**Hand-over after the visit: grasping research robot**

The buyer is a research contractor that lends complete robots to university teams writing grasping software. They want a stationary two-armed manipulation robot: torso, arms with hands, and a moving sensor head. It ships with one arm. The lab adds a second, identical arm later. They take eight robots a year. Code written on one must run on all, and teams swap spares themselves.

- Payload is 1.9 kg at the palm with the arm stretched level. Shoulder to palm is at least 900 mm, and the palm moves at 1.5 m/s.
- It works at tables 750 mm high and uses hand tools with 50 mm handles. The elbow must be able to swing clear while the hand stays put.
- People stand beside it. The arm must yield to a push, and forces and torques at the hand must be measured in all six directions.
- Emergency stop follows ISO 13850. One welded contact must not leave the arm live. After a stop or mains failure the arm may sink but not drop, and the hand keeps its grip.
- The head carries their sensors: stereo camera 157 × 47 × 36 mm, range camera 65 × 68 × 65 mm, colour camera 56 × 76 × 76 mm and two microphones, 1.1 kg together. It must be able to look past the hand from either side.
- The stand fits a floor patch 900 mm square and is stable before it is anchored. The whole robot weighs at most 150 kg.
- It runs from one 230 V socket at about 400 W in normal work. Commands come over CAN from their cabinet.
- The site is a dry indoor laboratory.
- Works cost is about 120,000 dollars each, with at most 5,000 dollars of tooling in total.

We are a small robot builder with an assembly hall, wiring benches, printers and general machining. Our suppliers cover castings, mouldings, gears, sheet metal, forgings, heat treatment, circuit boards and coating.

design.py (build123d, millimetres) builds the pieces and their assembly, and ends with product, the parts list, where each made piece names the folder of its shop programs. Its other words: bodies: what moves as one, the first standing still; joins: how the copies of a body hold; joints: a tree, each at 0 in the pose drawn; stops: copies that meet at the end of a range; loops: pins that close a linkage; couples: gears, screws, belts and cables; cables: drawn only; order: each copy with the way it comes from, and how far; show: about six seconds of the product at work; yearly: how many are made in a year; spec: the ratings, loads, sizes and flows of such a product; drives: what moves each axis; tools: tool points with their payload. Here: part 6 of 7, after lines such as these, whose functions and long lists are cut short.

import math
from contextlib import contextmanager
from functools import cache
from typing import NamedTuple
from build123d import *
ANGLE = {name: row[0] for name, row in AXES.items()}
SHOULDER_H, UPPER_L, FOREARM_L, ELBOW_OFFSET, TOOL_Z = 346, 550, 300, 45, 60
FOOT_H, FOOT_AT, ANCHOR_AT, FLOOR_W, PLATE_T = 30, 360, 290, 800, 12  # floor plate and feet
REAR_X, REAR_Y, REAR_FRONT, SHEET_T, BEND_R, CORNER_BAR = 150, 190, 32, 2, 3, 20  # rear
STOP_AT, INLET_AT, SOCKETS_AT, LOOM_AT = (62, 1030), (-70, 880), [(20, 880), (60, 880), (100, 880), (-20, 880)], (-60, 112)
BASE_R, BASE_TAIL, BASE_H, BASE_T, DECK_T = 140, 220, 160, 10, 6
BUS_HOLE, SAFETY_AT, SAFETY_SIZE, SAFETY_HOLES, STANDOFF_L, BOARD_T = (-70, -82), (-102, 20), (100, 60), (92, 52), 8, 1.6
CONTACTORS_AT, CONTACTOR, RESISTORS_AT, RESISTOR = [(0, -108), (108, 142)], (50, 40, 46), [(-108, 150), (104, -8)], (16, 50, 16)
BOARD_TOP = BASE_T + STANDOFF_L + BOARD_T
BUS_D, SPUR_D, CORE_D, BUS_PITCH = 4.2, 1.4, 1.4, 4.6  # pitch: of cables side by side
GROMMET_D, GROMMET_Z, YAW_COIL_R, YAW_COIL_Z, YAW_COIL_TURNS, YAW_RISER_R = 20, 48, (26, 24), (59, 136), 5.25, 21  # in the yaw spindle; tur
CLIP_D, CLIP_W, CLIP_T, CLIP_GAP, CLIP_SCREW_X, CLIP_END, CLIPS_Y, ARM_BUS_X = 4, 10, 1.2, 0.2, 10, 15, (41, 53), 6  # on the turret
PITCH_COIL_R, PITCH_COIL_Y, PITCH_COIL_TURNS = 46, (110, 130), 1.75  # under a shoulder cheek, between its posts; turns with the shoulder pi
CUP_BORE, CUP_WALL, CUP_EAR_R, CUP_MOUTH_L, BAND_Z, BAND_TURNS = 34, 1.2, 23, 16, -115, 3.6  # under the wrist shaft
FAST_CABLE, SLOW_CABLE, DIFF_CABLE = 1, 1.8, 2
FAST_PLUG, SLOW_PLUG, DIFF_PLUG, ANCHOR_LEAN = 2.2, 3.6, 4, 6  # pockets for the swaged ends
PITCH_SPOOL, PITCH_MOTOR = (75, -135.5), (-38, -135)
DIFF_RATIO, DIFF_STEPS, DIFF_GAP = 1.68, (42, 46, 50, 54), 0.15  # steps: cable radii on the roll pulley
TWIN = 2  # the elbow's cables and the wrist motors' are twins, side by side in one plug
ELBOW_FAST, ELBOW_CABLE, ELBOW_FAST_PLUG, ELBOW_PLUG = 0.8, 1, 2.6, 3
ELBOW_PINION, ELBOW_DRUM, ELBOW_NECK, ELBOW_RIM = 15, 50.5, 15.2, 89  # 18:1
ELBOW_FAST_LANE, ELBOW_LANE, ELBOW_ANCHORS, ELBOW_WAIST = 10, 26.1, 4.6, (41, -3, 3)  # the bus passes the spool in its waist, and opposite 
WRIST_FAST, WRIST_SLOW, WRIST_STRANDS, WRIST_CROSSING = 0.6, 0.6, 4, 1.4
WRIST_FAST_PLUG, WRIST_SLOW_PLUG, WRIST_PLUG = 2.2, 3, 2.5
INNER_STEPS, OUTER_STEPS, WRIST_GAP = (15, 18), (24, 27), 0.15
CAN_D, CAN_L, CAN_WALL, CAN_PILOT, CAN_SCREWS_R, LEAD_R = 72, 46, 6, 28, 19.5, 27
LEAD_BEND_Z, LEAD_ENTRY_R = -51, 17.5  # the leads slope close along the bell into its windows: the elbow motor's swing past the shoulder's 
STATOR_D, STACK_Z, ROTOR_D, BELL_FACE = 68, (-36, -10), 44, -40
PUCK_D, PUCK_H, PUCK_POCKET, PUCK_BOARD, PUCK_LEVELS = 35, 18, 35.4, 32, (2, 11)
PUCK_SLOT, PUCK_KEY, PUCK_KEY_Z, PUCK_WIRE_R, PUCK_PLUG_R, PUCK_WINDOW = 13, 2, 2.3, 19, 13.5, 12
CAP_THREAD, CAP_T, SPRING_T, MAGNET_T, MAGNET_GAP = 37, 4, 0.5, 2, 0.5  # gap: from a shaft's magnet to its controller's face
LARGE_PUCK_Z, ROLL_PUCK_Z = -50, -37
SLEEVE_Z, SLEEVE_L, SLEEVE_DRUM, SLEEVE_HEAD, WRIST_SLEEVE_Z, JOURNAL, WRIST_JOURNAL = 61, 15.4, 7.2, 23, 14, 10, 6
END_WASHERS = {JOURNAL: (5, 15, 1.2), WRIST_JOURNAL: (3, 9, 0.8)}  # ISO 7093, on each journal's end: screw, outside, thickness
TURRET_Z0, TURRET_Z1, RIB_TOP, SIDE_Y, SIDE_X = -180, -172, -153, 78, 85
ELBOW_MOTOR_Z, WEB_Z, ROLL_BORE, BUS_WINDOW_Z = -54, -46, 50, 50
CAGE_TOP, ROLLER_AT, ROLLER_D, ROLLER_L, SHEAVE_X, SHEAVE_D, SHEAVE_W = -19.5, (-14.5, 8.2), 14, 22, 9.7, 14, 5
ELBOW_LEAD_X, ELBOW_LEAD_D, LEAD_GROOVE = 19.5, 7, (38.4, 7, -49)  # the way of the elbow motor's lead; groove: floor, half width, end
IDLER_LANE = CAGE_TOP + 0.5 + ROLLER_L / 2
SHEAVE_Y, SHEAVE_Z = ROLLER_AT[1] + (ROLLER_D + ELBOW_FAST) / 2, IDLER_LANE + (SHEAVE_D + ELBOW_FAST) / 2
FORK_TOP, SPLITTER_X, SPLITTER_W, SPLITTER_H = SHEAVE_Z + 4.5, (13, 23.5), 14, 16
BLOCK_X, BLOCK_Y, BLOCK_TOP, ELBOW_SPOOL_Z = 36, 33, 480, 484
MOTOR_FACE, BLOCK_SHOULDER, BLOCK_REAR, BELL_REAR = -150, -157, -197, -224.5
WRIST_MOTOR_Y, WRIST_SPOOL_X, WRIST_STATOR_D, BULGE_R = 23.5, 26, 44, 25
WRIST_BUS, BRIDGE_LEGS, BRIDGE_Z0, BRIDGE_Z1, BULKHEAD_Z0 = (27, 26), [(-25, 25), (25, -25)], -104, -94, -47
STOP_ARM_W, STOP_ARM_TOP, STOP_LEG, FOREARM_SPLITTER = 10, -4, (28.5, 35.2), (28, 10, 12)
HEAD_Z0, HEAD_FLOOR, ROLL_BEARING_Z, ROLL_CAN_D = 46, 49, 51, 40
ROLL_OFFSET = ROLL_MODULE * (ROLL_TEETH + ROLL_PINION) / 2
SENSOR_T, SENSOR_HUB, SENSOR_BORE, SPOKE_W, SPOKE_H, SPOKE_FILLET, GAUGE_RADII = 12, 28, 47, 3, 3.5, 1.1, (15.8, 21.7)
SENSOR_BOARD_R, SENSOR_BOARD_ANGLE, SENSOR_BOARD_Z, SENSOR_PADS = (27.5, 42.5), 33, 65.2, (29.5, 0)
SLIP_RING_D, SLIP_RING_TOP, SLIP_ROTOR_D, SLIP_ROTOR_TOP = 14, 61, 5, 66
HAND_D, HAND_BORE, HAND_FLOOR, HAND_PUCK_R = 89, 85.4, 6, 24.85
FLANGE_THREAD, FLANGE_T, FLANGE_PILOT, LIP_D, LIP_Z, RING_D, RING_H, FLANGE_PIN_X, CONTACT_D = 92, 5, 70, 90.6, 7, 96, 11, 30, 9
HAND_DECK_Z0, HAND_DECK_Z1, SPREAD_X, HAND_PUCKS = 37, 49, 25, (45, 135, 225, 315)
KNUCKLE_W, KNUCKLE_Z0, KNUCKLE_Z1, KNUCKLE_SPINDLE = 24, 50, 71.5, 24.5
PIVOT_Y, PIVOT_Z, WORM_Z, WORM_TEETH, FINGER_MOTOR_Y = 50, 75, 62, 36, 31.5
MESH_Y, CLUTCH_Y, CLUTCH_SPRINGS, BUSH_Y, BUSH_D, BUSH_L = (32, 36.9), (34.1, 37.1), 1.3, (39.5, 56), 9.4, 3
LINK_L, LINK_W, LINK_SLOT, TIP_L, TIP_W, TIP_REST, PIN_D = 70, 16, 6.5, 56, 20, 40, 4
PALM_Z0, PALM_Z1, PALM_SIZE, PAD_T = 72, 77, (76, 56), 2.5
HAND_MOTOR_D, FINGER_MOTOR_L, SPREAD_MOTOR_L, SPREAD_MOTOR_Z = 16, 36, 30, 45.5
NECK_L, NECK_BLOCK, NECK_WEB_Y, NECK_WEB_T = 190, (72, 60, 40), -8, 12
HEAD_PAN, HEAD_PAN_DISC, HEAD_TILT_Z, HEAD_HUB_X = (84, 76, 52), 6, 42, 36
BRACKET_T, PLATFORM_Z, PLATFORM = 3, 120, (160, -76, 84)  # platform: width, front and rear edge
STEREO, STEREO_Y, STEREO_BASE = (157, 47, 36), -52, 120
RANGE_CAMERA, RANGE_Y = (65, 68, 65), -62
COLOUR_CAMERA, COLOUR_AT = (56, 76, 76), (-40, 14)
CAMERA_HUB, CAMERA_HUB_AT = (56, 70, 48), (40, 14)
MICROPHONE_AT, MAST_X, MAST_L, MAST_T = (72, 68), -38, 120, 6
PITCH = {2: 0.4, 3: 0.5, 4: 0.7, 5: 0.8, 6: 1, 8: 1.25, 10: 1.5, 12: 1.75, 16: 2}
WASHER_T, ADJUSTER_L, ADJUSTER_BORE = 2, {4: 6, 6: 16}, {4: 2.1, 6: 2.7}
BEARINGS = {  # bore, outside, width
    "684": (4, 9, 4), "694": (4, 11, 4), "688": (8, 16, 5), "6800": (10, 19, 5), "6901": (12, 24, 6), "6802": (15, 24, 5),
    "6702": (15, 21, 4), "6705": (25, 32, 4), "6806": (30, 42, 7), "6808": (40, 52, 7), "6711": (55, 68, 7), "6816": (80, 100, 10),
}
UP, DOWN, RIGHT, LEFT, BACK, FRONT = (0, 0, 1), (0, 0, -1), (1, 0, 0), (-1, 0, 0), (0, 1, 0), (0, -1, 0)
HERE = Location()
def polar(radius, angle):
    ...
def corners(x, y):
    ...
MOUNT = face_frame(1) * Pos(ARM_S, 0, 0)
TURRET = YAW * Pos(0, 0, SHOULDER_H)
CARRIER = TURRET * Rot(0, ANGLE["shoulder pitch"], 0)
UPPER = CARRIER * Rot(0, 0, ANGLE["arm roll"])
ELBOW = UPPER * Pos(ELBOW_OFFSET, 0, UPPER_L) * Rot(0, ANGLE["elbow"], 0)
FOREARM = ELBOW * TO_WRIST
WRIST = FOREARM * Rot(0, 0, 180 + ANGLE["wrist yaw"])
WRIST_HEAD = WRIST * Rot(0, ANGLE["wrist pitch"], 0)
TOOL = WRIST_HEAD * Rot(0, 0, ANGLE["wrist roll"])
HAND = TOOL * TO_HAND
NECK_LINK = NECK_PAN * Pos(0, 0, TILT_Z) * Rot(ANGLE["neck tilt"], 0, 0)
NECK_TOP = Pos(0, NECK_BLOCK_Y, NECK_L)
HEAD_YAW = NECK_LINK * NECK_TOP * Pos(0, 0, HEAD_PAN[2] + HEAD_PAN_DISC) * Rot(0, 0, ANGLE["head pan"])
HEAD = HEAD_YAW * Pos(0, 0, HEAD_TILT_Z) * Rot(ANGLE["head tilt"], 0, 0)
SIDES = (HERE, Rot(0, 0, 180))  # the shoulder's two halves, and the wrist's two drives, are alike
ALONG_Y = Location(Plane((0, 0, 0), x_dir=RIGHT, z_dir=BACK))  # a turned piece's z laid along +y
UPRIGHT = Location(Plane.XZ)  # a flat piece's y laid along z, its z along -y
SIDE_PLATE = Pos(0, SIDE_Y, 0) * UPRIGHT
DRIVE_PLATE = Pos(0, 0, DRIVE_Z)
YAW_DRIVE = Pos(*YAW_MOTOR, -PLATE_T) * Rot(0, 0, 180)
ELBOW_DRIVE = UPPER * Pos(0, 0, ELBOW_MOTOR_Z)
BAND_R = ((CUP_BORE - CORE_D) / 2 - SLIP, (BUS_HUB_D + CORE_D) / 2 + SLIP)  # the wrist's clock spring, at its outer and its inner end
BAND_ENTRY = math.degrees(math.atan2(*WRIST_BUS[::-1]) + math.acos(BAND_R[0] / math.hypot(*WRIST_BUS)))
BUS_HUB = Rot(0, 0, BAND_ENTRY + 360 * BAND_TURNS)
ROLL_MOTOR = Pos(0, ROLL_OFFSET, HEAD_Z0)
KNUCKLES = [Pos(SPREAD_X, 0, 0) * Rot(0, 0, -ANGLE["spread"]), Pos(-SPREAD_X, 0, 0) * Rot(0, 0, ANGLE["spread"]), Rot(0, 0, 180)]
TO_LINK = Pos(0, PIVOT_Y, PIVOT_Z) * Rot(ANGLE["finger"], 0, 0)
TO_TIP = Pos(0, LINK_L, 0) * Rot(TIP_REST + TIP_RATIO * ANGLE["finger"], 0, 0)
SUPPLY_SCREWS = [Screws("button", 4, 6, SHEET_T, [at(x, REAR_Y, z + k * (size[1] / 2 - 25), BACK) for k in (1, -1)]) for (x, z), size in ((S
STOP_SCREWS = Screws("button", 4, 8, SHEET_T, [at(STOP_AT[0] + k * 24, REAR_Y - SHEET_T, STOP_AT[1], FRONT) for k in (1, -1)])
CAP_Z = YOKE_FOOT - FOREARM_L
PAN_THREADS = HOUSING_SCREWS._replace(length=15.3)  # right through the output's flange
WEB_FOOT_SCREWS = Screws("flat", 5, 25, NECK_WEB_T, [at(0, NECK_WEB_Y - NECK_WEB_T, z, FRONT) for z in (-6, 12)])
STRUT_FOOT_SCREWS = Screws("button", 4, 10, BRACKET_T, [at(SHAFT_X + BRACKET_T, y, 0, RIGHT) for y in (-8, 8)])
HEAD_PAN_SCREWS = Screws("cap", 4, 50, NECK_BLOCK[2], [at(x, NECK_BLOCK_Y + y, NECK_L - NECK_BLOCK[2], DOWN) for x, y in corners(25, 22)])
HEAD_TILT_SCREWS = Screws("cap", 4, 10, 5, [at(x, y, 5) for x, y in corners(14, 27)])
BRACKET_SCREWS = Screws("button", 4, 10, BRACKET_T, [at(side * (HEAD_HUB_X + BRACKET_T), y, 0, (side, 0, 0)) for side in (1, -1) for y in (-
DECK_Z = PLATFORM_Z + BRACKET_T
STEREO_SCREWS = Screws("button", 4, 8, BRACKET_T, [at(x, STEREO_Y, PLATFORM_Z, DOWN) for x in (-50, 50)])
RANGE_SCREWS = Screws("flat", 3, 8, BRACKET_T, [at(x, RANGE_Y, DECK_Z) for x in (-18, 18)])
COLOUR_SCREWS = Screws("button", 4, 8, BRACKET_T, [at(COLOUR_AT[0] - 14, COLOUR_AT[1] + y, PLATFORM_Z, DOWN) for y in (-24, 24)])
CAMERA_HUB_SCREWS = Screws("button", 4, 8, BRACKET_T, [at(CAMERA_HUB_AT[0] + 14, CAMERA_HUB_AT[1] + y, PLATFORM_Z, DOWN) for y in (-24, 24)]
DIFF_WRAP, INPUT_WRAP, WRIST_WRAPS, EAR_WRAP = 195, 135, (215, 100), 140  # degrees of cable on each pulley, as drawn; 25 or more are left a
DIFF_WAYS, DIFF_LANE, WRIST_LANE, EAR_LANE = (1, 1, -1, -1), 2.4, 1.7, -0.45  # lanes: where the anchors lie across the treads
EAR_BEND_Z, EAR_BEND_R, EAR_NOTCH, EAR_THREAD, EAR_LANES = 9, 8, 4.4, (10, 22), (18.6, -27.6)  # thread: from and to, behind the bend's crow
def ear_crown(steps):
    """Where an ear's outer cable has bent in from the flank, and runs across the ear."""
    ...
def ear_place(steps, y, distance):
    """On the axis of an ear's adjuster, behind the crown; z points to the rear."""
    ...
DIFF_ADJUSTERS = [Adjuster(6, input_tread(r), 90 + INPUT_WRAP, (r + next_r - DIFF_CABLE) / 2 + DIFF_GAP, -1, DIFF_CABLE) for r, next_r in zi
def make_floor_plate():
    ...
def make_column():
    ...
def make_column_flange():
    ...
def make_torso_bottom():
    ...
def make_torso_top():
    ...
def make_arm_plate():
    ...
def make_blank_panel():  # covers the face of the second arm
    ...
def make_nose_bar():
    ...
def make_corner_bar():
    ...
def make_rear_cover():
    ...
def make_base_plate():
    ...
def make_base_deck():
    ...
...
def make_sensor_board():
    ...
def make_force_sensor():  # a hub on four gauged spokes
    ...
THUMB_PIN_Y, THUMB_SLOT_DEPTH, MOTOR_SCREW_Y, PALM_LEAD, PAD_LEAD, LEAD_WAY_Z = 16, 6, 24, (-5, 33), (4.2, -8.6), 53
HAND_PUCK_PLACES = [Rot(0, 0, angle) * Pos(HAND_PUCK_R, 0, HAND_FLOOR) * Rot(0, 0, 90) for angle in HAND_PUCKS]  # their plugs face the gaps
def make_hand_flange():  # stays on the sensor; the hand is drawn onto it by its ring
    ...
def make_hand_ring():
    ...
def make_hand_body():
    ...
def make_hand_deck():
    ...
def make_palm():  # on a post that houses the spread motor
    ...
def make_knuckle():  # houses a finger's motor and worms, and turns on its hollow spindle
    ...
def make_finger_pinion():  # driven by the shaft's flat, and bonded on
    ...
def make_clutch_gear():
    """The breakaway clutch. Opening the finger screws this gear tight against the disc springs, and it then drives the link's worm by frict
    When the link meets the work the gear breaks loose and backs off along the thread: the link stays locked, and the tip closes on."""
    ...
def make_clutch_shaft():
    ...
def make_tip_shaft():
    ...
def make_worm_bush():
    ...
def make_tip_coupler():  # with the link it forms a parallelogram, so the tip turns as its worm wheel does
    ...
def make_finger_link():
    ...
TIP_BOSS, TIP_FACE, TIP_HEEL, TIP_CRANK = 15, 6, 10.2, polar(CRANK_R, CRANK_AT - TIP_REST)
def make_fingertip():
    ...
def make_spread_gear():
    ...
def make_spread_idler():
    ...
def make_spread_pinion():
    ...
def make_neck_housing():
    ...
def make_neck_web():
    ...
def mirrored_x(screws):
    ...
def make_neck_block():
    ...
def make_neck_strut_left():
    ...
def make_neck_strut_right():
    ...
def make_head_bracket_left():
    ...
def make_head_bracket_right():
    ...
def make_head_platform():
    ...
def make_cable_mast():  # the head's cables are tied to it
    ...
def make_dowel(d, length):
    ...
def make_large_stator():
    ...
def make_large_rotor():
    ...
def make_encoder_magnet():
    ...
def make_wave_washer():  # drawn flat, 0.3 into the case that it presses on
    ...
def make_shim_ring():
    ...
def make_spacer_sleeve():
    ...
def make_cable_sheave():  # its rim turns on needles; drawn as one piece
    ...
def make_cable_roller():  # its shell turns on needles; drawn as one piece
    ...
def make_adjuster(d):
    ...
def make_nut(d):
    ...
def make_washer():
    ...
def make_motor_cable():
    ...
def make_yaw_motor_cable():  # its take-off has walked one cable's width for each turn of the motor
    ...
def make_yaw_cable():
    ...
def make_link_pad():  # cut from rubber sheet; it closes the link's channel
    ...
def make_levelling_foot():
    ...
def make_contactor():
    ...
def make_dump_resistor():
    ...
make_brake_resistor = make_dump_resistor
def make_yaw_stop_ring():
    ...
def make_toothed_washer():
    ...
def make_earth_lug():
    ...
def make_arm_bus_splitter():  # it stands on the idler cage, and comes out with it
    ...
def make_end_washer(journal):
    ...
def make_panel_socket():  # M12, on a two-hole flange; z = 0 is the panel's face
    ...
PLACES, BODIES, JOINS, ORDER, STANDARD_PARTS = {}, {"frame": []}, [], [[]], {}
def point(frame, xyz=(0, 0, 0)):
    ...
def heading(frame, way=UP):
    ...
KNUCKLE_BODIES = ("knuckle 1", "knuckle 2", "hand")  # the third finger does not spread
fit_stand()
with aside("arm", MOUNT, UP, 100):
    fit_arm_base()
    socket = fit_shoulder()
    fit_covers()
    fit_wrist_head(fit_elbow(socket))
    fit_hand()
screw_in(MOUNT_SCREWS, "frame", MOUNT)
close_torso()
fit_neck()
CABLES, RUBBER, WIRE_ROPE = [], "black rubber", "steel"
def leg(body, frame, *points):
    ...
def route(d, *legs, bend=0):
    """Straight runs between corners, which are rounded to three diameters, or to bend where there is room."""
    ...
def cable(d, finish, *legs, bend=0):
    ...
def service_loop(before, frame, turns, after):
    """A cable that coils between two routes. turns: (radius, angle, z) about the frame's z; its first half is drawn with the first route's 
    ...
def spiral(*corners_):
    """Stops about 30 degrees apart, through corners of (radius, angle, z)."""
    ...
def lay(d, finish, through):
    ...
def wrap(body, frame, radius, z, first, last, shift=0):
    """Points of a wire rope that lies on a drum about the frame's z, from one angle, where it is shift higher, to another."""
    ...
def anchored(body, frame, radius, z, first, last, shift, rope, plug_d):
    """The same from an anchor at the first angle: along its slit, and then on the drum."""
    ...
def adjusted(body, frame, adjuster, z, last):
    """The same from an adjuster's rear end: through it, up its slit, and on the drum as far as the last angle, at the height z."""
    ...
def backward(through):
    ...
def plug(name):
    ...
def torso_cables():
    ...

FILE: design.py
def head_cables():
    on = lambda *points: leg("head", HEAD, *points)
    pan = NECK_LINK * NECK_TOP
    neck = lambda *points: leg("neck link", pan, *points)
    socket = (SOCKETS_AT[1][0], REAR_Y - 14, SOCKETS_AT[1][1])
    slack = (-110, 95, socket[2]), (-110, 95, 1050), (*LOOM_AT, 1180)  # a bight in the torso, which the neck draws out through the bush
    cable(20, RUBBER, leg("frame", HERE, socket, (socket[0], 95, socket[2]), *slack, (*LOOM_AT, 1390), (-146, 85, 1490), (-146, 40, 1640)), neck((-100, 20, 60), (-HEAD_PAN[0] / 2, 8, 28)), bend=110)
    cable(2.5, "black cord", leg("neck link", NECK_LINK, (-NECK_BLOCK[0] / 2 - BRACKET_T, 28, NECK_L - 20), (-134, 97, 155)))  # ties the loom to the neck
    yoke = HEAD_YAW * Pos(0, 0, HEAD_TILT_Z)
    cable(9, RUBBER, neck((HEAD_PAN[0] / 2, 0, 36), (150, 0, 36), (150, 20, 110)), leg("head yoke", yoke, (0, 80, -8), (0, 21, -8)), bend=36)
    mast_top, hub_rear, camera_rear = PLATFORM[2] - 22 + MAST_L, CAMERA_HUB_AT[1] + CAMERA_HUB[1] / 2, COLOUR_AT[1] + COLOUR_CAMERA[1] / 2
    cable(11, RUBBER, neck((22, HEAD_PAN[1] / 2, 22), (50, 110, 40), (80, 80, 190)), on((5, mast_top + 10, DECK_Z - 30), (8, mast_top - 10, DECK_Z + 50), (32, 110, DECK_Z + 30), (32, hub_rear, DECK_Z + 30)), bend=70)
    cable(6, RUBBER, on((-44, camera_rear, DECK_Z + 50), (-58, mast_top + 4, DECK_Z + 50), (2, mast_top - 2, DECK_Z + 14), (20, hub_rear, DECK_Z + 14)), bend=28)
    cable(6, RUBBER, on((0, STEREO_Y + STEREO[1] / 2, DECK_Z + 14), (0, 90, DECK_Z + 14), (-44, mast_top - 10, DECK_Z + 14), (-34, mast_top - 20, DECK_Z + 90), (48, 100, DECK_Z + 42), (48, hub_rear, DECK_Z + 42)), bend=26)
    cable(6, RUBBER, on((12, RANGE_Y + RANGE_CAMERA[1] / 2, PLATFORM_Z - 24), (12, 120, PLATFORM_Z - 24), (58, 135, DECK_Z + 8), (58, 90, DECK_Z + 8), (58, hub_rear, DECK_Z + 8)), bend=24)
    x, y = MICROPHONE_AT
    cable(2.5, "grey plastic", on((x - 7, y, DECK_Z + 15), (x - 28, y, DECK_Z + 15), (x - 28, hub_rear, DECK_Z + 15)))
    cable(2.5, "white plastic", on((-x - 23, y, DECK_Z + 15), (-x - 70, y, DECK_Z + 30), (-x - 60, y + 30, DECK_Z + 90), (-20, y + 10, DECK_Z + 66), (22, y + 4, DECK_Z + 40), (22, hub_rear, DECK_Z + 40)), bend=30)


def phase_wires(body, frame, d, *points):
    for k, colour in zip((-1, 0, 1), ("red", "white", "black")):
        cable(d, f"{colour} plastic", leg(body, frame * Pos(0, k * (d + 0.05), 0), *points))


def base_cables():
    in_base = lambda *points: leg("frame", MOUNT, *points)
    (x, y), second, dump, brake, lug = *CONTACTORS_AT, *RESISTORS_AT, BASE_T + RESISTOR[2] / 2
    cable(8, "orange plastic", in_base((*plug("contactor"), BOARD_TOP), (*plug("contactor"), 47), (-100, -84, 47), (-62, y, 47), (x - CONTACTOR[0] / 2, y, 47)))
    cable(4, "orange plastic", in_base((x + CONTACTOR[0] / 2, y, 40), (70, -100, 36), (brake[0], -62, lug), (brake[0], brake[1] - RESISTOR[1] / 2, lug)))
    face = second[1] - CONTACTOR[0] / 2
    cable(6, "orange plastic", in_base((x + CONTACTOR[0] / 2, y + 10, 50), (70, y + 10, 50), (second[0], -50, 50), (second[0], face, 50)))
    cable(4, "yellow plastic", in_base((*plug("second contactor"), BOARD_TOP), (*plug("second contactor"), 51), (-50, 72, 51), (second[0] - 10, 72, 40), (second[0] - 10, face, 40)))
    cable(4, "orange plastic", in_base((*plug("dump"), BOARD_TOP), (*plug("dump"), 46), (dump[0], 110, lug), (dump[0], dump[1] - RESISTOR[1] / 2, lug)))

def base_yaw_loop(name, lane, *legs):
    """One of three cables that wind one over the other up the spindle's bore, from the grommet to the clips on the turret. The coil opens and closes as the base yaw turns."""
    rise, (low, high), (entry_r, r), bend = lane * BUS_PITCH, YAW_COIL_Z, YAW_COIL_R, 19
    along = lambda length: math.degrees(length / YAW_RISER_R)
    before = leg("frame", MOUNT, (*plug(name), BOARD_TOP), *((*xy, GROMMET_Z + rise) for xy in (plug(name), (-76, -42), (0, -78), (0, -24))), (0, 0, GROMMET_Z + rise + 2))
    lead_in = [(polar(entry_r, 90 - a)[0], 90 + a, rise + GROMMET_Z + 2 + (low - GROMMET_Z - 2) * a / 90) for a in range(15, 90, 15)]
    start, end = 180, 180 + 360 * YAW_COIL_TURNS + ANGLE["base yaw"] - along(rise)
    height = lambda angle: rise + low + (high - low) * (angle - start) / (end + along(rise) - start)
    coil = spiral(*((radius, angle, height(angle)) for radius, angle in ((entry_r, start), (r, start + 180), (r, end - 210), (YAW_RISER_R, end - along(bend)))))
    rising = [(YAW_RISER_R, end - along(bend - across), coil[-1][2] + bend - up) for up, across in (polar(bend, a) for a in (30, 60))]
    riser = leg("turret", MOUNT, *((*polar(YAW_RISER_R, end), z) for z in (coil[-1][2] + bend, SHOULDER_H + TURRET_Z1 + CLIP_T + CLIP_D / 2)))
    return service_loop(route(BUS_D, before), MOUNT, lead_in + coil + rising, route(BUS_D, riser, *legs))


def arm_cables():
    power_board = LARGE_PUCK_Z - PUCK_LEVELS[1]
    window = power_board + BUS_D / 2
    yaw, shoulders = MOUNT * DRIVE_PLATE * YAW_DRIVE, [TURRET * side * SIDE_PLATE * Pos(*PITCH_MOTOR, -PLATE_T) for side in SIDES]
    into_puck = [(PUCK_PLUG_R, 0, window)]
    for body, frame in (("frame", yaw), ("turret", shoulders[0]), ("turret", shoulders[1]), ("upper arm", ELBOW_DRIVE)):
        phase_wires(body, frame, 1.5, (-LEAD_R, 0, STACK_Z[0] - 3), (-LEAD_R, 0, LEAD_BEND_Z), (-LEAD_ENTRY_R, 0, power_board + 0.75), (-PUCK_PLUG_R, 0, power_board + 0.75))
    cable(BUS_D, RUBBER, leg("frame", MOUNT, (*plug("yaw"), BOARD_TOP), (*plug("yaw"), 42), (-60, 75, 36)), leg("frame", yaw, (62, 36, window), (60, 0, window), *into_puck))
    low = TURRET_Z1 + CLIP_T + CLIP_D / 2
    for side, frame, name, lane in zip(SIDES, shoulders, ("pitch", "roll"), (1, -1)):
        on_turret = leg("turret", TURRET * side, (0, 28, low), (0, 118, low))
        lay(BUS_D, RUBBER, base_yaw_loop(name, lane, on_turret, leg("turret", frame, (46, -32, window), (46, 0, window), *into_puck)))
    # Round the roll shaft the bus lies in a hairpin, whose bend rolls half as far as the arm. A coil in the tube gives the elbow its slack.
    # In the upper arm it keeps off the line from the elbow pinion's end screw to the spool's waist: a long ball-ended driver goes in there, at the bent elbow.
    # Before the trunnion a wide coil takes up the shoulder pitch, and under the wrist shaft a clock spring takes up the wrist yaw; in the dome the cores lie loose.
    entry, hairpin, gap, start = 96, 272, 29.85, 20
    bend = (BUS_WINDOW_Z - start) / 2
    unrolled = [*((entry + 11 * k, start * min((k - 1) / 7, 1)) for k in range(1, 16)),
                *((hairpin + math.degrees(polar(bend, a)[0] / gap), start + bend + polar(bend, a)[1]) for a in range(-90, 91, 18)),
                *((angle, BUS_WINDOW_Z) for angle in range(hairpin - 12, 205 + ANGLE["arm roll"], -11))]
    coil = [(polar(14.5, 45 * k)[0] - 9, polar(14.5, 45 * k)[1] + 8, 200 + 2.5 * k) for k in range(-2, 31)]
    x, top = sum(SPLITTER_X) / 2, FORK_TOP + SPLITTER_H
    r, (near, far), last = PITCH_COIL_R, PITCH_COIL_Y, 30 - 360 * PITCH_COIL_TURNS
    to_cheek = base_yaw_loop("arm", 0, leg("turret", TURRET, (ARM_BUS_X, 8, low), (ARM_BUS_X, 100, low), (52, 102, low + 3), (r, 108, -60), (r, near, 0)))
    to_axis = leg("carrier", CARRIER * ALONG_Y, (*polar(r, last), far), (*polar(r / math.cos(math.radians(30)), last - 30), far + 1), (0, 0, far + 2), (0, 0, 104))
    to_splitter = route(BUS_D, to_axis, leg("carrier", CARRIER, (7, 70, 0), (7, gap + 0.6, 0), *((*polar(gap, angle), z) for angle, z in unrolled)),
                        leg("upper arm", UPPER, (-36.4, 7.5, BUS_WINDOW_Z), (x, 4.6, BUS_WINDOW_Z), (x, 4.6, top)))
    lay(BUS_D, RUBBER, service_loop(to_cheek, TURRET * ALONG_Y, spiral((r, 0, near), (r, last + ANGLE["shoulder pitch"], far))[1:-1], to_splitter))
    cable(BUS_D, RUBBER, leg("upper arm", UPPER, (x, 0, top), (x, 0, 72), (-6, 16, 130), (-22, -5, 180), *coil, (5, -5, 295), (0, 0, 400), (-25.4, 0, 450), (-25.4, 0, 505), (8, 5.5, 545)),
          leg("forearm", ELBOW, (-ELBOW_OFFSET + 4, 5.5, -8), (-ELBOW_OFFSET, 0, 25)),
          leg("forearm", FOREARM, (0, 0, CAP_Z), (0, 0, WRIST_PUCK_Z - FOREARM_SPLITTER[2])))
    over, beside = LEAD_GROOVE[2] - 1.1, LEAD_GROOVE[0] - 1.1
    cable(SPUR_D, RUBBER, leg("upper arm", UPPER, (ELBOW_LEAD_X, 0, FORK_TOP), (ELBOW_LEAD_X, 0, over), (beside, 0, over)),
          leg("upper arm", ELBOW_DRIVE, (beside, 0, LEAD_BEND_Z), (LEAD_R, 0, LEAD_BEND_Z), (LEAD_ENTRY_R, 0, power_board + SPUR_D / 2), (PUCK_PLUG_R, 0, power_board + SPUR_D / 2)))
    on_board = WRIST_PUCK_Z - PUCK_LEVELS[1]
    for frame in WRIST_PUCKS:
        spur = ((FOREARM_SPLITTER[0] / 2, WRIST_MOTOR_Y + 2), (21, WRIST_MOTOR_Y + 2), (21, 0), (PUCK_PLUG_R, 0))
        cable(SPUR_D, RUBBER, leg("forearm", FOREARM * frame, *((*xy, on_board + SPUR_D / 2) for xy in spur)))
        phase_wires("forearm", FOREARM * frame, 1.2, (-PUCK_WIRE_R, 0, BLOCK_REAR + 3), (-PUCK_WIRE_R, 0, on_board + 0.6), (-PUCK_PLUG_R, 0, on_board + 0.6))
    (outer, inner), hub = BAND_R, FOREARM * BUS_HUB
    for k, (x, y) in enumerate(corners(CORE_D / 2, CORE_D / 2)):
        across, lift = (k - 1.5) * CORE_D, 2 * x * y / CORE_D
        z, well = BAND_Z + across, Vector(polar(2.5, 215)) + Vector(polar(across, 125))
        to_cup = leg("forearm", FOREARM, (FOREARM_SPLITTER[0] / 2, y, on_board + 4 + lift), (19.5 + x, 2 + y, on_board + 4 + lift),
                     *((WRIST_BUS[0] + x, WRIST_BUS[1] + y, h) for h in (on_board + 4 + lift, z)))
        in_mouth = leg("forearm", FOREARM * Rot(0, 0, BAND_ENTRY - 90), (CUP_MOUTH_L + 2, outer, z), (0, outer, z))
        in_hub = leg("wrist hub", hub, (inner, 0, z), (inner, 6, z), (0, 6, z), (well.X, well.Y, z), (well.X, well.Y, BRIDGE_Z1))
        to_head = leg("wrist hub", WRIST * Pos(x, y, lift), (0, 0, -40), (2.5, 0, -20), (2.5, 0, 21.5), (-19, 0, 21.5)) + leg("wrist head", WRIST_HEAD, (x, y, 36 + lift), (x, y, HEAD_Z0))
        band = spiral((outer, BAND_ENTRY, z), (inner, BAND_ENTRY + 360 * BAND_TURNS, z))[1:-1]
        lay(CORE_D, RUBBER, service_loop(route(CORE_D, to_cup, in_mouth, bend=3 * BUS_D), FOREARM, band, route(CORE_D, in_hub, to_head, bend=3 * BUS_D)))
    can, on_board = WRIST_HEAD * ROLL_MOTOR, ROLL_PUCK_Z - PUCK_LEVELS[1]
    cable(2.4, RUBBER, leg("wrist head", WRIST_HEAD, (4, 0, HEAD_Z0), (4, 0, 37.5), (28, 0, 41), (25, ROLL_OFFSET, 40)), leg("wrist head", can, (26, 0, on_board + 1.2), (PUCK_PLUG_R, 0, on_board + 1.2)))
    phase_wires("wrist head", can, 0.9, (-14.4, 0, -28), (-16.55, 0, -34), (-16.55, 0, on_board + 0.45), (-PUCK_PLUG_R, 0, on_board + 0.45))


def sensor_cables():
    on = lambda *points: leg("hand", TOOL, *points)
    board, over, socket = SENSOR_BOARD_Z + BOARD_T, SPOKE_Z1 + 1.2, TOOL_Z + SENSOR_T + 1
    cable(2.8, RUBBER, on((0, 0, SLIP_ROTOR_TOP), (0, 0, socket)))
    cable(1.4, RUBBER, on((SENSOR_PADS[0], 0, board + 0.6), (24, 0, SPOKE_Z1 + 0.9), (2.6, 0, SPOKE_Z1 + 0.9), (2.6, 0, socket)))
    for side in (1, -1):
        for spoke, radius, y in ((45, GAUGE_RADII[0] + 0.4, 1.5), (135, GAUGE_RADII[1] - 0.4, 2.8)):
            round_hub = [(*polar(radius, side * angle), over) for angle in range(spoke - 15, 14, -15)]
            cable(0.8, "red plastic", on((*polar(radius, side * spoke), SPOKE_Z1 + 0.7), *round_hub, (radius + 2.5, side * y, over), (26, side * y, over), (SENSOR_PADS[0] + 1, side * y, board + 0.4)))


def into_hand_puck(k, lane, d, signals):
    """A motor's or a pad's last run into the kth controller: the phases go to its power board, the signals to its logic board."""
    z = PUCK_LEVELS[0] + BOARD_T + d / 2 if signals else PUCK_LEVELS[1] - d / 2
    return leg("hand", HAND * HAND_PUCK_PLACES[k], (-23, lane, 7 if signals else z), (-PUCK_PLUG_R, lane, z))


def hand_cables():
    waist = HAND_FLOOR + PUCK_LEVELS[0] + BOARD_T + 2
    for angle, place in zip(HAND_PUCKS, HAND_PUCK_PLACES):
        cable(SPUR_D, RUBBER, leg("hand", HAND * Rot(0, 0, angle + 45), (3, 0, HAND_FLOOR + 1), (3, 0, waist), (37, 0, waist)), leg("hand", HAND * place, (PUCK_PLUG_R, 0, PUCK_LEVELS[1] - SPUR_D / 2)))
    for k, (place, carrier, puck) in enumerate(zip(KNUCKLES, KNUCKLE_BODIES, (0, 2, 3))):
        frame, link_at, (x, rear) = HAND * place, HAND * place * TO_LINK, PAD_LEAD

        def down(lane, d):
            under_motor = leg(carrier, frame, (lane, rear, LEAD_WAY_Z - 0.2), (lane, 0, LEAD_WAY_Z - 0.2), (lane, 0, KNUCKLE_SPINDLE))
            from_centre = leg("hand", frame, *((*xy, waist + 2.6 + lane) for xy in ((lane, 0), (0, 9), (0, 26)))) if carrier == "hand" else []
            return under_motor + from_centre + into_hand_puck(puck, lane, d, signals=lane != 0)

        for lane, finish in ((0, RUBBER), (-1.2, "grey plastic")):
            cable(1.1, finish, leg(carrier, frame, (lane, FINGER_MOTOR_Y - FINGER_MOTOR_L, WORM_Z + 1), (lane, rear, WORM_Z + 1)), down(lane, 1.1))
        cable(0.8, "red plastic", leg(f"tip {k + 1}", link_at * TO_TIP, (-2, 17, TIP_FACE + 1.2), (-2, 9, TIP_FACE + 1.6)),
              leg(f"link {k + 1}", link_at, (-2, LINK_L - 14, 4), (-1, 44, 0), (2.2, 34, 0), (2.6, 27, 1.8), (x, 21, 2.2), (x, 13, 5), (x, 11, 11)),
              leg(carrier, frame, (x, 31, 80), (x, 31, KNUCKLE_Z1 - 0.75), (x, rear, KNUCKLE_Z1 - 0.75), (x, rear, WORM_Z + 2), (1.2, rear, WORM_Z - 4)), down(1.2, 0.8))
    for angle, top, finish, lane in ((45, SPREAD_MOTOR_Z + 20, RUBBER, 0), (235, SPREAD_MOTOR_Z + 20, "grey plastic", -1.2), (140, PALM_Z1, "red plastic", 1.2)):
        cable(1, finish, leg("hand", HAND * Pos(*polar(0.7, angle)), (*PALM_LEAD, top), (*PALM_LEAD, 26)), into_hand_puck(1, lane, 1, signals=lane != 0))


def steel_cables():
    """The differentials' cables pass from a step of one pulley to the matching step of the other."""
    for side, label, steps, adjuster in zip(SIDES, ("pitch", "roll"), (DIFF_STEPS[::2], DIFF_STEPS[1::2]), DIFF_ADJUSTERS):
        for r, way in zip(steps, DIFF_WAYS[::2]):
            on_roll = anchored("upper arm", CARRIER * side, r, -r * DIFF_RATIO, 90 - DIFF_WRAP * way, 90, DIFF_LANE, DIFF_CABLE, DIFF_PLUG)
            pulley = f"{label} input", CARRIER * side * ALONG_Y
            on_input = adjusted(*pulley, adjuster, r, 90) if way > 0 else anchored(*pulley, r * DIFF_RATIO, r, 90 - INPUT_WRAP, 90, DIFF_LANE, DIFF_CABLE, DIFF_PLUG)
            lay(DIFF_CABLE, WIRE_ROPE, on_roll + backward(on_input)[1:])
    for side, sign, label, steps, ways, lane in zip(SIDES, (1, -1), ("inner", "outer"), (INNER_STEPS, OUTER_STEPS), WRIST_WAYS, EAR_LANES):
        for r, way, laid, reach in zip(steps, ways, WRIST_WRAPS, (EAR_WRAP, 90 - ANGLE["wrist pitch"])):
            on_input = anchored(f"{label} pulley", WRIST * side, r, -r, 90 - laid * way, 90, WRIST_CROSSING / 2 - WRIST_GAP - WRIST_LANE, WRIST_CROSSING, WRIST_PLUG)
            on_ear = ("wrist head", WRIST * side * ALONG_Y, r, r, 90 + reach * way, 90)
            in_notch = wrap("wrist head", WRIST_HEAD * Pos(ear_crown(steps), 0, EAR_BEND_Z) * UPRIGHT, EAR_BEND_R + WRIST_CROSSING / 2, -lane, 0, 84, lane - sign * r)
            in_screw = [("wrist head", Vector(point(WRIST_HEAD * ear_place(steps, lane, EAR_THREAD[1] - back))), Vector(heading(WRIST_HEAD, LEFT))) for back in (2 + ADJUSTER_L[4], 2)]
            rest = backward(anchored(*on_ear, EAR_LANE, WRIST_CROSSING, WRIST_PLUG)) if r == steps[0] else backward(wrap(*on_ear)) + in_notch + in_screw
            lay(WRIST_CROSSING, WIRE_ROPE, on_input + rest[1:])
    # The elbow's two long twin cables; of their turns on pinion and spool only the last is drawn
    pinion, roller, sheave, drum = ((d + ELBOW_FAST) / 2 for d in (ELBOW_PINION, ROLLER_D, SHEAVE_D, ELBOW_DRUM))
    leave = math.degrees(math.atan2(ROLLER_AT[1], ROLLER_AT[0]) - math.acos((pinion + roller) / math.hypot(*ROLLER_AT)))
    for way, centre in zip((1, -1), ROLLERS):
        for beside in (ELBOW_FAST / 2, -ELBOW_FAST / 2):
            on_pinion = wrap("elbow rotor", UPPER, pinion, IDLER_LANE + beside, way * 10, way * leave)
            on_roller = wrap("upper arm", UPPER * Pos(*centre), roller, IDLER_LANE + beside, way * (leave + 180), way * 90)
            on_sheave = wrap("upper arm", UPPER * Pos(SHEAVE_X, 0, SHEAVE_Z) * ALONG_Y, sheave, way * SHEAVE_Y + beside, 90, 0)
            on_spool = anchored("elbow spool", UPPER * Pos(0, 0, ELBOW_SPOOL_Z) * ALONG_Y, drum, way * ELBOW_FAST_LANE + beside, *((-180, 0) if way > 0 else (396, 175)), 0, ELBOW_FAST, ELBOW_FAST_PLUG)
            lay(ELBOW_FAST, WIRE_ROPE, on_pinion + on_roller + on_sheave + backward(on_spool))


for run in (torso_cables, head_cables, base_cables, arm_cables, sensor_cables, hand_cables, steel_cables):
    run()


# ================================================================ the product
def made(piece, material, finish, **more):
    return piece, {"folder": piece.lower().replace(" ", "_"), "material": material, "finish": finish, **more}


def bought(piece, name, material, finish, grams, **more):
    return piece, {"bought": name, "material": material, "finish": finish, "grams": grams, **more}


def thread(d, pitch, z0, z1, male=False):
    return {"male": male, "d": d, "pitch": pitch, "from": [0, 0, z0], "to": [0, 0, z1]}


def unit_threads(*patterns, frame=HERE):
    return [{"male": False, "d": s.d, "pitch": PITCH[s.d], "from": point(frame * p, (0, 0, -s.grip)), "to": point(frame * p, (0, 0, -s.length - 1.5))} for s in patterns for p in s.places]


def cap_thread(seat_z):
    end, _ = puck_pocket(seat_z)
    return [thread(CAP_THREAD, 1, end, end + CAP_T + 0.5)]


AL, HARD_AL, SHEET_AL, STEEL, STAINLESS = "aluminium 6061-T6", "aluminium 7075-T6", "aluminium 5052-H32", "mild steel S235", "stainless steel 303"
BRIGHT, BLACK, GREY, WHITE, DARK = "aluminium", "#141513 paint", "#3c3e37 paint", "#ecead8 paint", "#3a3833 paint"
MADE = [
    *(made(p, STEEL, BLACK) for p in ("Floor plate", "Column", "Column flange")),
    *(made(p, AL, BLACK) for p in ("Torso bottom", "Torso top", "Arm plate", "Nose bar", "Corner bar")),
    made("Rear cover", SHEET_AL, BLACK), made("Blank panel", SHEET_AL, GREY),
    *(made(p, SHEET_AL, "#d6d3c0 paint") for p in ("Base wall", "Base end panel")), made("Base deck", AL, "#d6d3c0 paint"),
    *(made(p, SHEET_AL, DARK) for p in ("Cheek panel", "Elbow cover")),
    *(made(p, SHEET_AL, BRIGHT) for p in ("Carrier hatch", "Neck strut left", "Neck strut right", "Head bracket left", "Head bracket right", "Head platform", "Cable mast")),
    *(made(p, AL, BRIGHT) for p in (
        "Base plate", "Deck post", "Drive post", "Short post", "Yaw spindle", "Yaw retainer", "Yaw hub", "Drive plate", "Turret", "Side plate",
        "Trunnion", "Trunnion spacer", "Carrier", "Carrier collar", "Idler cage", "Spool spacer", "Tube socket", "Upper tube", "Elbow block",
        "Forearm cap", "Wrist bell", "Wrist motor block", "Wrist bridge", "Wrist bulkhead", "Forearm tube", "Wrist cross", "Wrist near ear", "Wrist far ear", "Wrist head",
        "Roll shim", "Roll retainer", "Roll motor bell", "Hand deck", "Palm", "Neck housing", "Neck web", "Neck block")),
    *(made(p, AL, "dark grey anodised") for p in ("Yaw pulley", "Spool", "Input pulley", "Second input pulley", "Roll shaft", "Elbow cheek left", "Elbow cheek right", "Elbow pulley", "Elbow yoke", "Wrist inner pulley", "Wrist outer pulley", "Wrist drum")),
    *(made(p, HARD_AL, BRIGHT) for p in ("Wrist spool", "Force sensor", "Knuckle", "Finger link", "Fingertip")),
    made("Elbow spool", HARD_AL, "dark grey anodised"), made("Motor can", AL, "black anodised"), made("Motor bell", AL, "black anodised", threads=cap_thread(LARGE_PUCK_Z)),
    made("Roll motor can", AL, BRIGHT, threads=cap_thread(ROLL_PUCK_Z)), made("Puck cap", AL, "black anodised", threads=[thread(CAP_THREAD, 1, 0, CAP_T, True)]),
    made("Hand body", AL, "#86c4ae anodised"), made("Hand flange", HARD_AL, BRIGHT, threads=[thread(FLANGE_THREAD, 1, 0, FLANGE_T, True)]),
    made("Hand ring", AL, BRIGHT, threads=[thread(FLANGE_THREAD, 1, 0, FLANGE_T)]),
    *(made(p, STAINLESS, "stainless steel") for p in ("Spool axle", "Elbow axle", "Tension sleeve", "Wrist tension sleeve", "Spread gear", "Spread pinion",
                                                      "Finger pinion", "Tip shaft")),
    made("Clutch shaft", STAINLESS, "stainless steel", threads=[thread(3, PITCH[3], MESH_Y[0], CLUTCH_Y[1], True)]), made("Tip coupler", "stainless steel 304", "stainless steel"),
    *(made(p, "alloy steel 42CrMo4", "blackened steel") for p in ("Pinion shaft", "Wrist pinion shaft", "Tension worm", "Wrist tension worm")),
    *(made(p, "phosphor bronze", "bronze") for p in ("Clutch gear", "Worm bush")),
    made("Wrist shaft", STAINLESS, "stainless steel", threads=[thread(SHAFT_THREAD, 1, SHAFT_END, BRIDGE_Z0, True)]),
    made("Roll pinion shaft", "case-hardening steel 16MnCr5", "blackened steel"), made("Tool plate", HARD_AL, "dark grey anodised"), made("Spread idler", "phosphor bronze", "bronze"),
    made("Shoulder hood", "PA12", WHITE), made("Shoulder cheek", "PA12", WHITE), made("Wrist dome", "PA12", "#85866a paint"), made("Puck case", "PA12", "black plastic"),
    made("Forearm lid", "PA12", "#b9bcbb paint"), made("Link pad", "rubber", "black rubber"),
    *(made(p, "FR4", "green") for p in ("Safety board", "Puck logic board", "Puck power board", "Sensor board")),
    made("Yaw spool", AL, "dark grey anodised"), made("Elbow pinion shaft", "alloy steel 42CrMo4", "blackened steel"), made("Elbow tension sleeve", STAINLESS, "stainless steel"),
    *(made(p, "PA12", "black plastic") for p in ("Bus cup", "Bus hub")),
]


def unit(name, *parts):
    """The parts of one bought unit, each as (piece, material, finish, grams) or with its threads too."""
    return [bought(piece, name, material, finish, grams, **({"threads": more[0]} if more else {})) for piece, material, finish, grams, *more in parts]


def bearing_rings(number):
    bore, outside, width = BEARINGS[number]
    grams = 0.0044 * (outside ** 2 - bore ** 2) * width
    name = f"BEARING {number}" if number in ("684", "688", "6800", "6802", "6901") else f"{'thin section' if bore > 10 else 'miniature'} ball bearing {number}, {bore} x {outside} x {width}"
    return unit(name, *((f"Bearing {number} {ring_}", "bearing steel", "ground steel", round(grams * share, 1)) for ring_, share in (("inner", 0.3), ("outer", 0.7))))


def frameless(size, name, stator_grams, rotor_grams):
    return unit(name, (f"{size} stator", "laminated silicon steel, copper", "copper", stator_grams), (f"{size} rotor", "steel ring with neodymium magnets", "nickel", rotor_grams))


def steel_cable(piece, d, grams):
    return bought(piece, f"stainless steel drive cable 7x49, {d} mm, with swaged plugs ({piece.lower()})", "stainless steel 304", "steel", grams, flexible=True)


MOTOR_FACE_THREADS = [{"male": False, "d": 2, "pitch": 0.4, "from": [x, 0, 0], "to": [x, 0, -4]} for x in (-5.5, 5.5)]
BOUGHT = [
    *((piece, {"bought": name}) for piece, name in STANDARD_PARTS.items()),
    *(entry for number in BEARINGS for entry in bearing_rings(number)),
    *frameless("Large", "frameless brushless motor 68 x 26, bore 12, 48 V, 1.7 N m, 2.1 N m at the controller's 6 A", 380, 190),
    *frameless("Wrist", "frameless brushless motor 44 x 25, bore 8, 48 V, 0.3 N m, 0.6 N m peak at 3 A", 160, 85),
    *frameless("Roll", "frameless brushless motor 34 x 15, bore 4, 48 V, 0.06 N m, 0.17 N m peak at 1.5 A", 70, 24),
    steel_cable("Motor cable", FAST_CABLE, 12), steel_cable("Yaw motor cable", FAST_CABLE, 12), steel_cable("Yaw cable", SLOW_CABLE, 40), steel_cable("Shoulder cable", SLOW_CABLE, 33),
    steel_cable("Elbow cable", f"{TWIN} x {ELBOW_CABLE}", 7), steel_cable("Wrist motor cable", f"{TWIN} x {WRIST_FAST}", 4), steel_cable("Wrist cable", f"{WRIST_STRANDS} x {WRIST_SLOW}", 4),
    ("Encoder magnet", {"bought": "MAGNET 4x2"}),  # magnetised across its diameter
    bought("Wave washer", "wave spring washer 28 x 35", "spring steel", "steel", 1, flexible=True),
    *(bought(f"End washer M{d}", f"large plain washer {d + 0.3} x {outside} x {t}, 300 HV", "steel", "zinc steel", round(0.0055 * outside ** 2 * t, 1)) for d, outside, t in END_WASHERS.values()),
    bought("Shim ring", "shim ring 10 x 12.6 x 1", "steel", "steel", 0.4),
    bought("Spacer sleeve", "spacer sleeve 6 x 3.2 x 8", "PA6", "white plastic", 0.2),
    bought("Cable sheave", "needle bearing cable sheave 14 x 5, bore 3, 900 N static", "stainless steel", "steel", 5),
    bought("Cable roller", "needle guide roller 14 x 22, bore 6, with inner ring", "steel", "ground steel", 19),
    bought("Roller pin", "hardened dowel pin 6 m6 x 40, steel, ISO 8734", "hardened steel, 60 HRC", "ground steel", 8.88),
    *(bought(f"Cable adjuster M{d}", f"hollow slotted set screw M{d}x{length}", "stainless steel", "steel", round(0.0045 * d * d * length, 2), threads=[thread(d, PITCH[d], 0, -length, True)]) for d, length in ADJUSTER_L.items()),
    bought("Lock nut", "slotted bearing nut M15x1, self-locking", "steel", "steel", 5, threads=[thread(SHAFT_THREAD, 1, -5, 0)]),
    bought("Shoulder screw", "shoulder screw 4 x 6, M3", "stainless steel", "steel", 1.5, threads=[thread(3, 0.5, 0, -4.5, True)]),
    # Finger: 3 mN m at 26000 rpm through two planetary stages. Spread: 1.5 mN m at 14400 rpm through three.
    *unit("brushless gear motor 16 x 36, 28:1, 48 V, 0.07 N m, 0.14 N m peak, with Hall sensors", ("Finger motor", "steel", "steel", 42), ("Finger motor shaft", "steel", "steel", 0.8)),
    *unit("brushless gear motor 16 x 30, 111:1, 48 V, 0.12 N m, 0.33 N m peak, with Hall sensors", ("Spread motor", "steel", "steel", 38, MOTOR_FACE_THREADS), ("Spread motor shaft", "steel", "steel", 2)),
    *unit("thrust ball bearing F3-8M, 3 x 8 x 3.5", ("Thrust bearing seat", "bearing steel", "ground steel", 0.6), ("Thrust bearing ring", "bearing steel", "ground steel", 0.3)),
    bought("Clutch springs", "stack of three disc springs 6 x 3.2 x 0.3, in series", "spring steel", "steel", 0.15, flexible=True),
    *unit("worm reducer set, right-hand, module 0.5, 36:1", ("Worm", "steel", "ground steel", 3), ("Worm wheel", "bronze", "bronze", 8)),
    bought("Palm pad", "tactile sensor pad 72 x 52, 24 cells, with its own converter, I2C", "rubber", "black rubber", 12),
    bought("Tip pad", "tactile sensor pad 37 x 18, 24 cells, with its own converter, I2C", "rubber", "black rubber", 2),
    bought("Strain gauge", "silicon strain gauge on a backing 1.4 x 2, 500 ohm, gauge factor 140", "polyimide", "#b5651d plastic", 0.001),

    bought("Bumper", "rubber buffer 36 x 16, M6 stud", "rubber", "black rubber", 22, threads=[thread(6, 1, 0, -15, True)]),
    bought("Yaw stop ring", "rubber buffer ring 19 x 12.7 x 8", "rubber", "black rubber", 1.5),
    bought("Roll stop ring", "rubber buffer ring 14 x 9.7 x 6", "rubber", "black rubber", 0.6),
    bought("Elbow stop sleeve", "rubber tube 14 x 7.7, 40 long", "rubber", "black rubber", 5),
    bought("Levelling foot", "levelling foot M12, base 80, 450 kg", "steel", "black plastic", 220, threads=[thread(12, 1.75, 26, 56, True)]),
    bought("Lamp", "LED indicator column 30 x 86, green, 24 V 1 W, M16 stud", "PC", "#3cf060 plastic", 45, threads=[thread(16, 2, 0, -PLATE_T - 2, True)]),
    bought("Motor supply", "enclosed power supply 230 V to 48 V 1000 W, 21 A", "aluminium", "aluminium", 1500, threads=unit_threads(SUPPLY_SCREWS[0])),
    bought("Head supply", "enclosed power supply 230 V to 24 V 108 W, 4.5 A", "aluminium", "aluminium", 340, threads=unit_threads(SUPPLY_SCREWS[1])),
    bought("Stop button", "emergency stop station, 40 mm head, twist release, 2 NC", "PC", "#c0281e plastic", 160, threads=unit_threads(STOP_SCREWS)),
    bought("Stop pendant", "emergency stop station on a lead, 40 mm head, twist release, 2 NC switch", "PC", "#c0281e plastic", 260),
    bought("Contactor", "DC contactor on a flange, 48 V coil, changeover contact 40 A at 60 V DC, force-guided mirror contact", "PA6", "black plastic", 130),
    bought("Dump resistor", "aluminium-housed resistor 10 ohm, 50 W", "aluminium", "#b8973a anodised", 35),
    bought("Brake resistor", "aluminium-housed resistor 1.5 ohm, 50 W", "aluminium", "#b8973a anodised", 35),
    bought("Mains inlet", "IEC C14 inlet with switch and fuse, 250 V 10 A", "PA6 V0", "black plastic", 30),
    bought("Toothed washer", "toothed lock washer DIN 6798 A 4.3", "spring steel", "zinc steel", 0.1),
    bought("Earth lug", "crimp ring terminal M4, 1.5 mm2", "copper", "tin", 1),
    bought("Lead bush", "push-in cable bush for a 10 hole", "PA6", "black plastic", 0.3),
    bought("Stop bush", "push-in cable bush for a 20 hole", "PA6", "black plastic", 1),
    bought("Loom bush", "push-in cable bush for a 36 hole", "PA6", "black plastic", 7),
    bought("Bus grommet", "rubber cable grommet for a 20 hole, with three holes of 4", "rubber", "black rubber", 5),
    bought("Bus clip", "nylon P-clip 4 mm, 10 wide, M4, black", "PA6", "black plastic", 0.55, flexible=True),
    bought("Arm bus splitter", "three-way connector block, 4 poles, 48 V 15 A", "PA6", "white plastic", 3),
    bought("Forearm bus splitter", "four-way connector block, 4 poles, 48 V 15 A", "PA6", "white plastic", 4),
    *unit("capsule slip ring 14 x 20, 12 ways of 2 A, 48 V", ("Wrist bus splitter", "PC", "black plastic", 5), ("Slip ring rotor", "brass", "black plastic", 2)),
    bought("Slip ring sleeve", "silicone tube 8 x 5, 4 long", "rubber", "black rubber", 0.15),
    bought("Hand socket", "round contact target 9 x 3, 4 pads, 48 V 5 A", "PA6", "black plastic", 0.4),
    bought("Hand plug", "round spring-contact connector 9 x 3, 4 pins, 48 V 5 A", "PA6", "black plastic", 0.5),
    bought("Panel socket", "circular connector M12, 8 pins, flange socket", "brass", "nickel", 22),
    *unit("stepper rotary actuator with worm gear, hollow, 24 V, 6 N m", ("Neck pan drive", "aluminium", BLACK, 1100), ("Neck pan output", "aluminium", BLACK, 140, unit_threads(PAN_THREADS))),
    *unit("stepper tilt actuator with worm gear, through shaft, 24 V, 12 N m", ("Neck tilt drive", "aluminium", BLACK, 1000),
          ("Neck tilt output", "steel", BRIGHT, 200, unit_threads(STRUT_FOOT_SCREWS, mirrored_x(STRUT_FOOT_SCREWS), WEB_FOOT_SCREWS))),
    *unit("stepper pan actuator with worm gear, 24 V, 3 N m", ("Head pan drive", "aluminium", BLACK, 600, unit_threads(HEAD_PAN_SCREWS, frame=NECK_TOP.inverse())),
          ("Head pan output", "aluminium", BLACK, 80, unit_threads(HEAD_TILT_SCREWS))),
    *unit("stepper tilt actuator with worm gear, through shaft, 24 V, 4 N m", ("Head tilt drive", "aluminium", BLACK, 480), ("Head tilt output", "steel", BLACK, 110, unit_threads(BRACKET_SCREWS))),
    bought("Stereo camera", "stereo camera, 120 mm baseline, 12 V 2.5 W", "aluminium", "#7a4c22 paint", 342, threads=unit_threads(STEREO_SCREWS)),
    bought("Range camera", "time-of-flight range camera 176 x 144, 12 V 10 W", "aluminium", BLACK, 470, threads=unit_threads(RANGE_SCREWS)),
    bought("Colour camera", "5 megapixel colour camera with lens, 12 V 4 W", "aluminium", BLACK, 260, threads=unit_threads(COLOUR_SCREWS)),
    bought("Camera hub", "camera and audio hub with fan, 24 V in, 12 V out", "aluminium", "#c9c7b0 paint", 170, threads=unit_threads(CAMERA_HUB_SCREWS)),
    bought("Microphone", "miniature condenser microphone on a foot", "brass", "black plastic", 20, threads=[thread(4, 0.7, 0, 6.5)]),
    *((piece, {**entry, "prop": True}) for piece, entry in unit(
        "cordless right-angle drill 18 V", ("Drill", "PA6-GF30", "#1c2024 plastic", 950), ("Drill battery", "ABS", "#77765e plastic", 450), ("Drill chuck", "steel", "black plastic", 180), ("Drill bit", "steel", "steel", 20))),
]


def placed(piece, shape):
    return [place * shape for place in PLACES[piece]]


if __name__ == "__main__":
    assembly = Compound(children=[
        *placed("Floor plate", make_floor_plate()),  # Floor plate
        *placed("Column", make_column()),  # Column
        *placed("Column flange", make_column_flange()),  # Column flange
        *placed("Torso bottom", make_torso_bottom()),  # Torso bottom
        *placed("Arm plate", make_arm_plate()),  # Arm plate
        *placed("Nose bar", make_nose_bar()),  # Nose bar
        *placed("Corner bar", make_corner_bar()),  # Corner bar
        *placed("Blank panel", make_blank_panel()),  # Blank panel
        *placed("Base plate", make_base_plate()),  # Base plate
        *placed("Yaw spindle", make_yaw_spindle()),  # Yaw spindle
        *placed("Deck post", make_deck_post()),  # Deck post
        *placed("Short post", make_short_post()),  # Short post
        *placed("Drive post", make_drive_post()),  # Drive post
        *placed("Safety board", make_safety_board()),  # Safety board
        *placed("Drive plate", make_drive_plate()),  # Drive plate
        *placed("Motor can", make_motor_can()),  # Motor can
        *placed("Pinion shaft", make_pinion_shaft()),  # Pinion shaft
        *placed("Elbow pinion shaft", make_elbow_pinion_shaft()),  # Elbow pinion shaft
        *placed("Motor bell", make_motor_bell()),  # Motor bell
        *placed("Puck case", make_puck_case()),  # Puck case
        *placed("Puck logic board", make_puck_logic_board()),  # Puck logic board
        *placed("Puck power board", make_puck_power_board()),  # Puck power board
        *placed("Puck cap", make_puck_cap()),  # Puck cap
        *placed("Tension sleeve", make_tension_sleeve()),  # Tension sleeve
        *placed("Elbow tension sleeve", make_elbow_tension_sleeve()),  # Elbow tension sleeve
        *placed("Tension worm", make_tension_worm()),  # Tension worm
        *placed("Yaw hub", make_yaw_hub()),  # Yaw hub
        *placed("Yaw pulley", make_yaw_pulley()),  # Yaw pulley
        *placed("Yaw retainer", make_yaw_retainer()),  # Yaw retainer
        *placed("Spool", make_spool()),  # Spool
        *placed("Yaw spool", make_yaw_spool()),  # Yaw spool
        *placed("Spool spacer", make_spool_spacer()),  # Spool spacer
        *placed("Spool axle", make_spool_axle()),  # Spool axle
        *placed("Base deck", make_base_deck()),  # Base deck
        *placed("Base wall", make_base_wall()),  # Base wall
        *placed("Base end panel", make_base_end_panel()),  # Base end panel
        *placed("Turret", make_turret()),  # Turret
        *placed("Carrier", make_carrier()),  # Carrier
        *placed("Roll shaft", make_roll_shaft()),  # Roll shaft
        *placed("Idler cage", make_idler_cage()),  # Idler cage
        *placed("Carrier collar", make_carrier_collar()),  # Carrier collar
        *placed("Tube socket", make_tube_socket()),  # Tube socket
        *placed("Carrier hatch", make_carrier_hatch()),  # Carrier hatch
        *placed("Trunnion", make_trunnion()),  # Trunnion
        *placed("Input pulley", make_input_pulley()),  # Input pulley
        *placed("Trunnion spacer", make_trunnion_spacer()),  # Trunnion spacer
        *placed("Second input pulley", make_second_input_pulley()),  # Second input pulley
        *placed("Side plate", make_side_plate()),  # Side plate
        *placed("Shoulder hood", make_shoulder_hood()),  # Shoulder hood
        *placed("Shoulder cheek", make_shoulder_cheek()),  # Shoulder cheek
        *placed("Cheek panel", make_cheek_panel()),  # Cheek panel
        *placed("Wrist motor block", make_wrist_motor_block()),  # Wrist motor block
        *placed("Wrist pinion shaft", make_wrist_pinion_shaft()),  # Wrist pinion shaft
        *placed("Wrist tension sleeve", make_wrist_tension_sleeve()),  # Wrist tension sleeve
        *placed("Wrist tension worm", make_wrist_tension_worm()),  # Wrist tension worm
        *placed("Wrist bell", make_wrist_bell()),  # Wrist bell
        *placed("Elbow yoke", make_elbow_yoke()),  # Elbow yoke
        *placed("Forearm cap", make_forearm_cap()),  # Forearm cap
        *placed("Elbow pulley", make_elbow_pulley()),  # Elbow pulley
        *placed("Elbow axle", make_elbow_axle()),  # Elbow axle
        *placed("Wrist spool", make_wrist_spool()),  # Wrist spool
        *placed("Wrist shaft", make_wrist_shaft()),  # Wrist shaft
        *placed("Wrist cross", make_wrist_cross()),  # Wrist cross
        *placed("Wrist inner pulley", make_wrist_inner_pulley()),  # Wrist inner pulley
        *placed("Wrist outer pulley", make_wrist_outer_pulley()),  # Wrist outer pulley
        *placed("Wrist bulkhead", make_wrist_bulkhead()),  # Wrist bulkhead
        *placed("Wrist drum", make_wrist_drum()),  # Wrist drum
        *placed("Wrist bridge", make_wrist_bridge()),  # Wrist bridge
        *placed("Bus hub", make_bus_hub()),  # Bus hub
        *placed("Bus cup", make_bus_cup()),  # Bus cup
        *placed("Forearm tube", make_forearm_tube()),  # Forearm tube
        *placed("Forearm lid", make_forearm_lid()),  # Forearm lid
        *placed("Elbow cheek left", make_elbow_cheek_left()),  # Elbow cheek left
        *placed("Elbow spool", make_elbow_spool()),  # Elbow spool
        *placed("Elbow block", make_elbow_block()),  # Elbow block
        *placed("Upper tube", make_upper_tube()),  # Upper tube
        *placed("Elbow cover", make_elbow_cover()),  # Elbow cover
        *placed("Elbow cheek right", make_elbow_cheek_right()),  # Elbow cheek right
        *placed("Wrist dome", make_wrist_dome()),  # Wrist dome
        *placed("Wrist near ear", make_wrist_near_ear()),  # Wrist near ear
        *placed("Wrist far ear", make_wrist_far_ear()),  # Wrist far ear
        *placed("Wrist head", make_wrist_head()),  # Wrist head
        *placed("Roll motor can", make_roll_motor_can()),  # Roll motor can
        *placed("Roll pinion shaft", make_roll_pinion_shaft()),  # Roll pinion shaft
        *placed("Roll motor bell", make_roll_motor_bell()),  # Roll motor bell
        *placed("Roll shim", make_roll_shim()),  # Roll shim
        *placed("Tool plate", make_tool_plate()),  # Tool plate
        *placed("Roll retainer", make_roll_retainer()),  # Roll retainer
        *placed("Force sensor", make_force_sensor()),  # Force sensor
        *placed("Sensor board", make_sensor_board()),  # Sensor board
        *placed("Hand flange", make_hand_flange()),  # Hand flange
        *placed("Hand body", make_hand_body()),  # Hand body
        *placed("Hand ring", make_hand_ring()),  # Hand ring
        *placed("Hand deck", make_hand_deck()),  # Hand deck
        *placed("Knuckle", make_knuckle()),  # Knuckle
        *placed("Finger pinion", make_finger_pinion()),  # Finger pinion
        *placed("Clutch shaft", make_clutch_shaft()),  # Clutch shaft
        *placed("Clutch gear", make_clutch_gear()),  # Clutch gear
        *placed("Worm bush", make_worm_bush()),  # Worm bush
        *placed("Tip shaft", make_tip_shaft()),  # Tip shaft
        *placed("Spread gear", make_spread_gear()),  # Spread gear
        *placed("Spread pinion", make_spread_pinion()),  # Spread pinion
        *placed("Spread idler", make_spread_idler()),  # Spread idler
        *placed("Palm", make_palm()),  # Palm
        *placed("Finger link", make_finger_link()),  # Finger link
        *placed("Fingertip", make_fingertip()),  # Fingertip
        *placed("Tip coupler", make_tip_coupler()),  # Tip coupler
        *placed("Link pad", make_link_pad()),  # Link pad
        *placed("Torso top", make_torso_top()),  # Torso top
        *placed("Rear cover", make_rear_cover()),  # Rear cover
        *placed("Neck housing", make_neck_housing()),  # Neck housing
        *placed("Neck web", make_neck_web()),  # Neck web
        *placed("Neck block", make_neck_block()),  # Neck block
        *placed("Neck strut left", make_neck_strut_left()),  # Neck strut left
        *placed("Neck strut right", make_neck_strut_right()),  # Neck strut right
        *placed("Head platform", make_head_platform()),  # Head platform
        *placed("Head bracket left", make_head_bracket_left()),  # Head bracket left
        *placed("Head bracket right", make_head_bracket_right()),  # Head bracket right
        *placed("Cable mast", make_cable_mast()),  # Cable mast
        *placed("Levelling foot", make_levelling_foot()),  # Levelling foot
        *placed("Nut M12", make_nut(12)),  # Nut M12
        *placed("Washer", make_washer()),  # Washer
        *placed("Toothed washer", make_toothed_washer()),  # Toothed washer
        *placed("Earth lug", make_earth_lug()),  # Earth lug
        *placed("Spacer sleeve", make_spacer_sleeve()),  # Spacer sleeve
        *placed("Contactor", make_contactor()),  # Contactor
        *placed("Dump resistor", make_dump_resistor()),  # Dump resistor
        *placed("Brake resistor", make_brake_resistor()),  # Brake resistor
        *placed("Large stator", make_large_stator()),  # Large stator
        *placed("Large rotor", make_large_rotor()),  # Large rotor
        *placed("Encoder magnet", make_encoder_magnet()),  # Encoder magnet
        *placed("Wave washer", make_wave_washer()),  # Wave washer
        *placed("End washer M5", make_end_washer(JOURNAL)),  # End washer M5
        *placed("Cable adjuster M4", make_adjuster(4)),  # Cable adjuster M4
        *placed("Nut M8", make_nut(8)),  # Nut M8
        *placed("Yaw stop ring", make_yaw_stop_ring()),  # Yaw stop ring
        *placed("Shim ring", make_shim_ring()),  # Shim ring
        *placed("Yaw cable", make_yaw_cable()),  # Yaw cable
        *placed("Motor cable", make_motor_cable()),  # Motor cable
        *placed("Yaw motor cable", make_yaw_motor_cable()),  # Yaw motor cable
        *placed("Panel socket", make_panel_socket()),  # Panel socket
        *placed("Nut M3", make_nut(3)),  # Nut M3
        *placed("Cable roller", make_cable_roller()),  # Cable roller
        *placed("Roller pin", make_dowel(*ROLLER_PIN)),  # Roller pin
        *placed("Cable sheave", make_cable_sheave()),  # Cable sheave
        *placed("Arm bus splitter", make_arm_bus_splitter()),  # Arm bus splitter
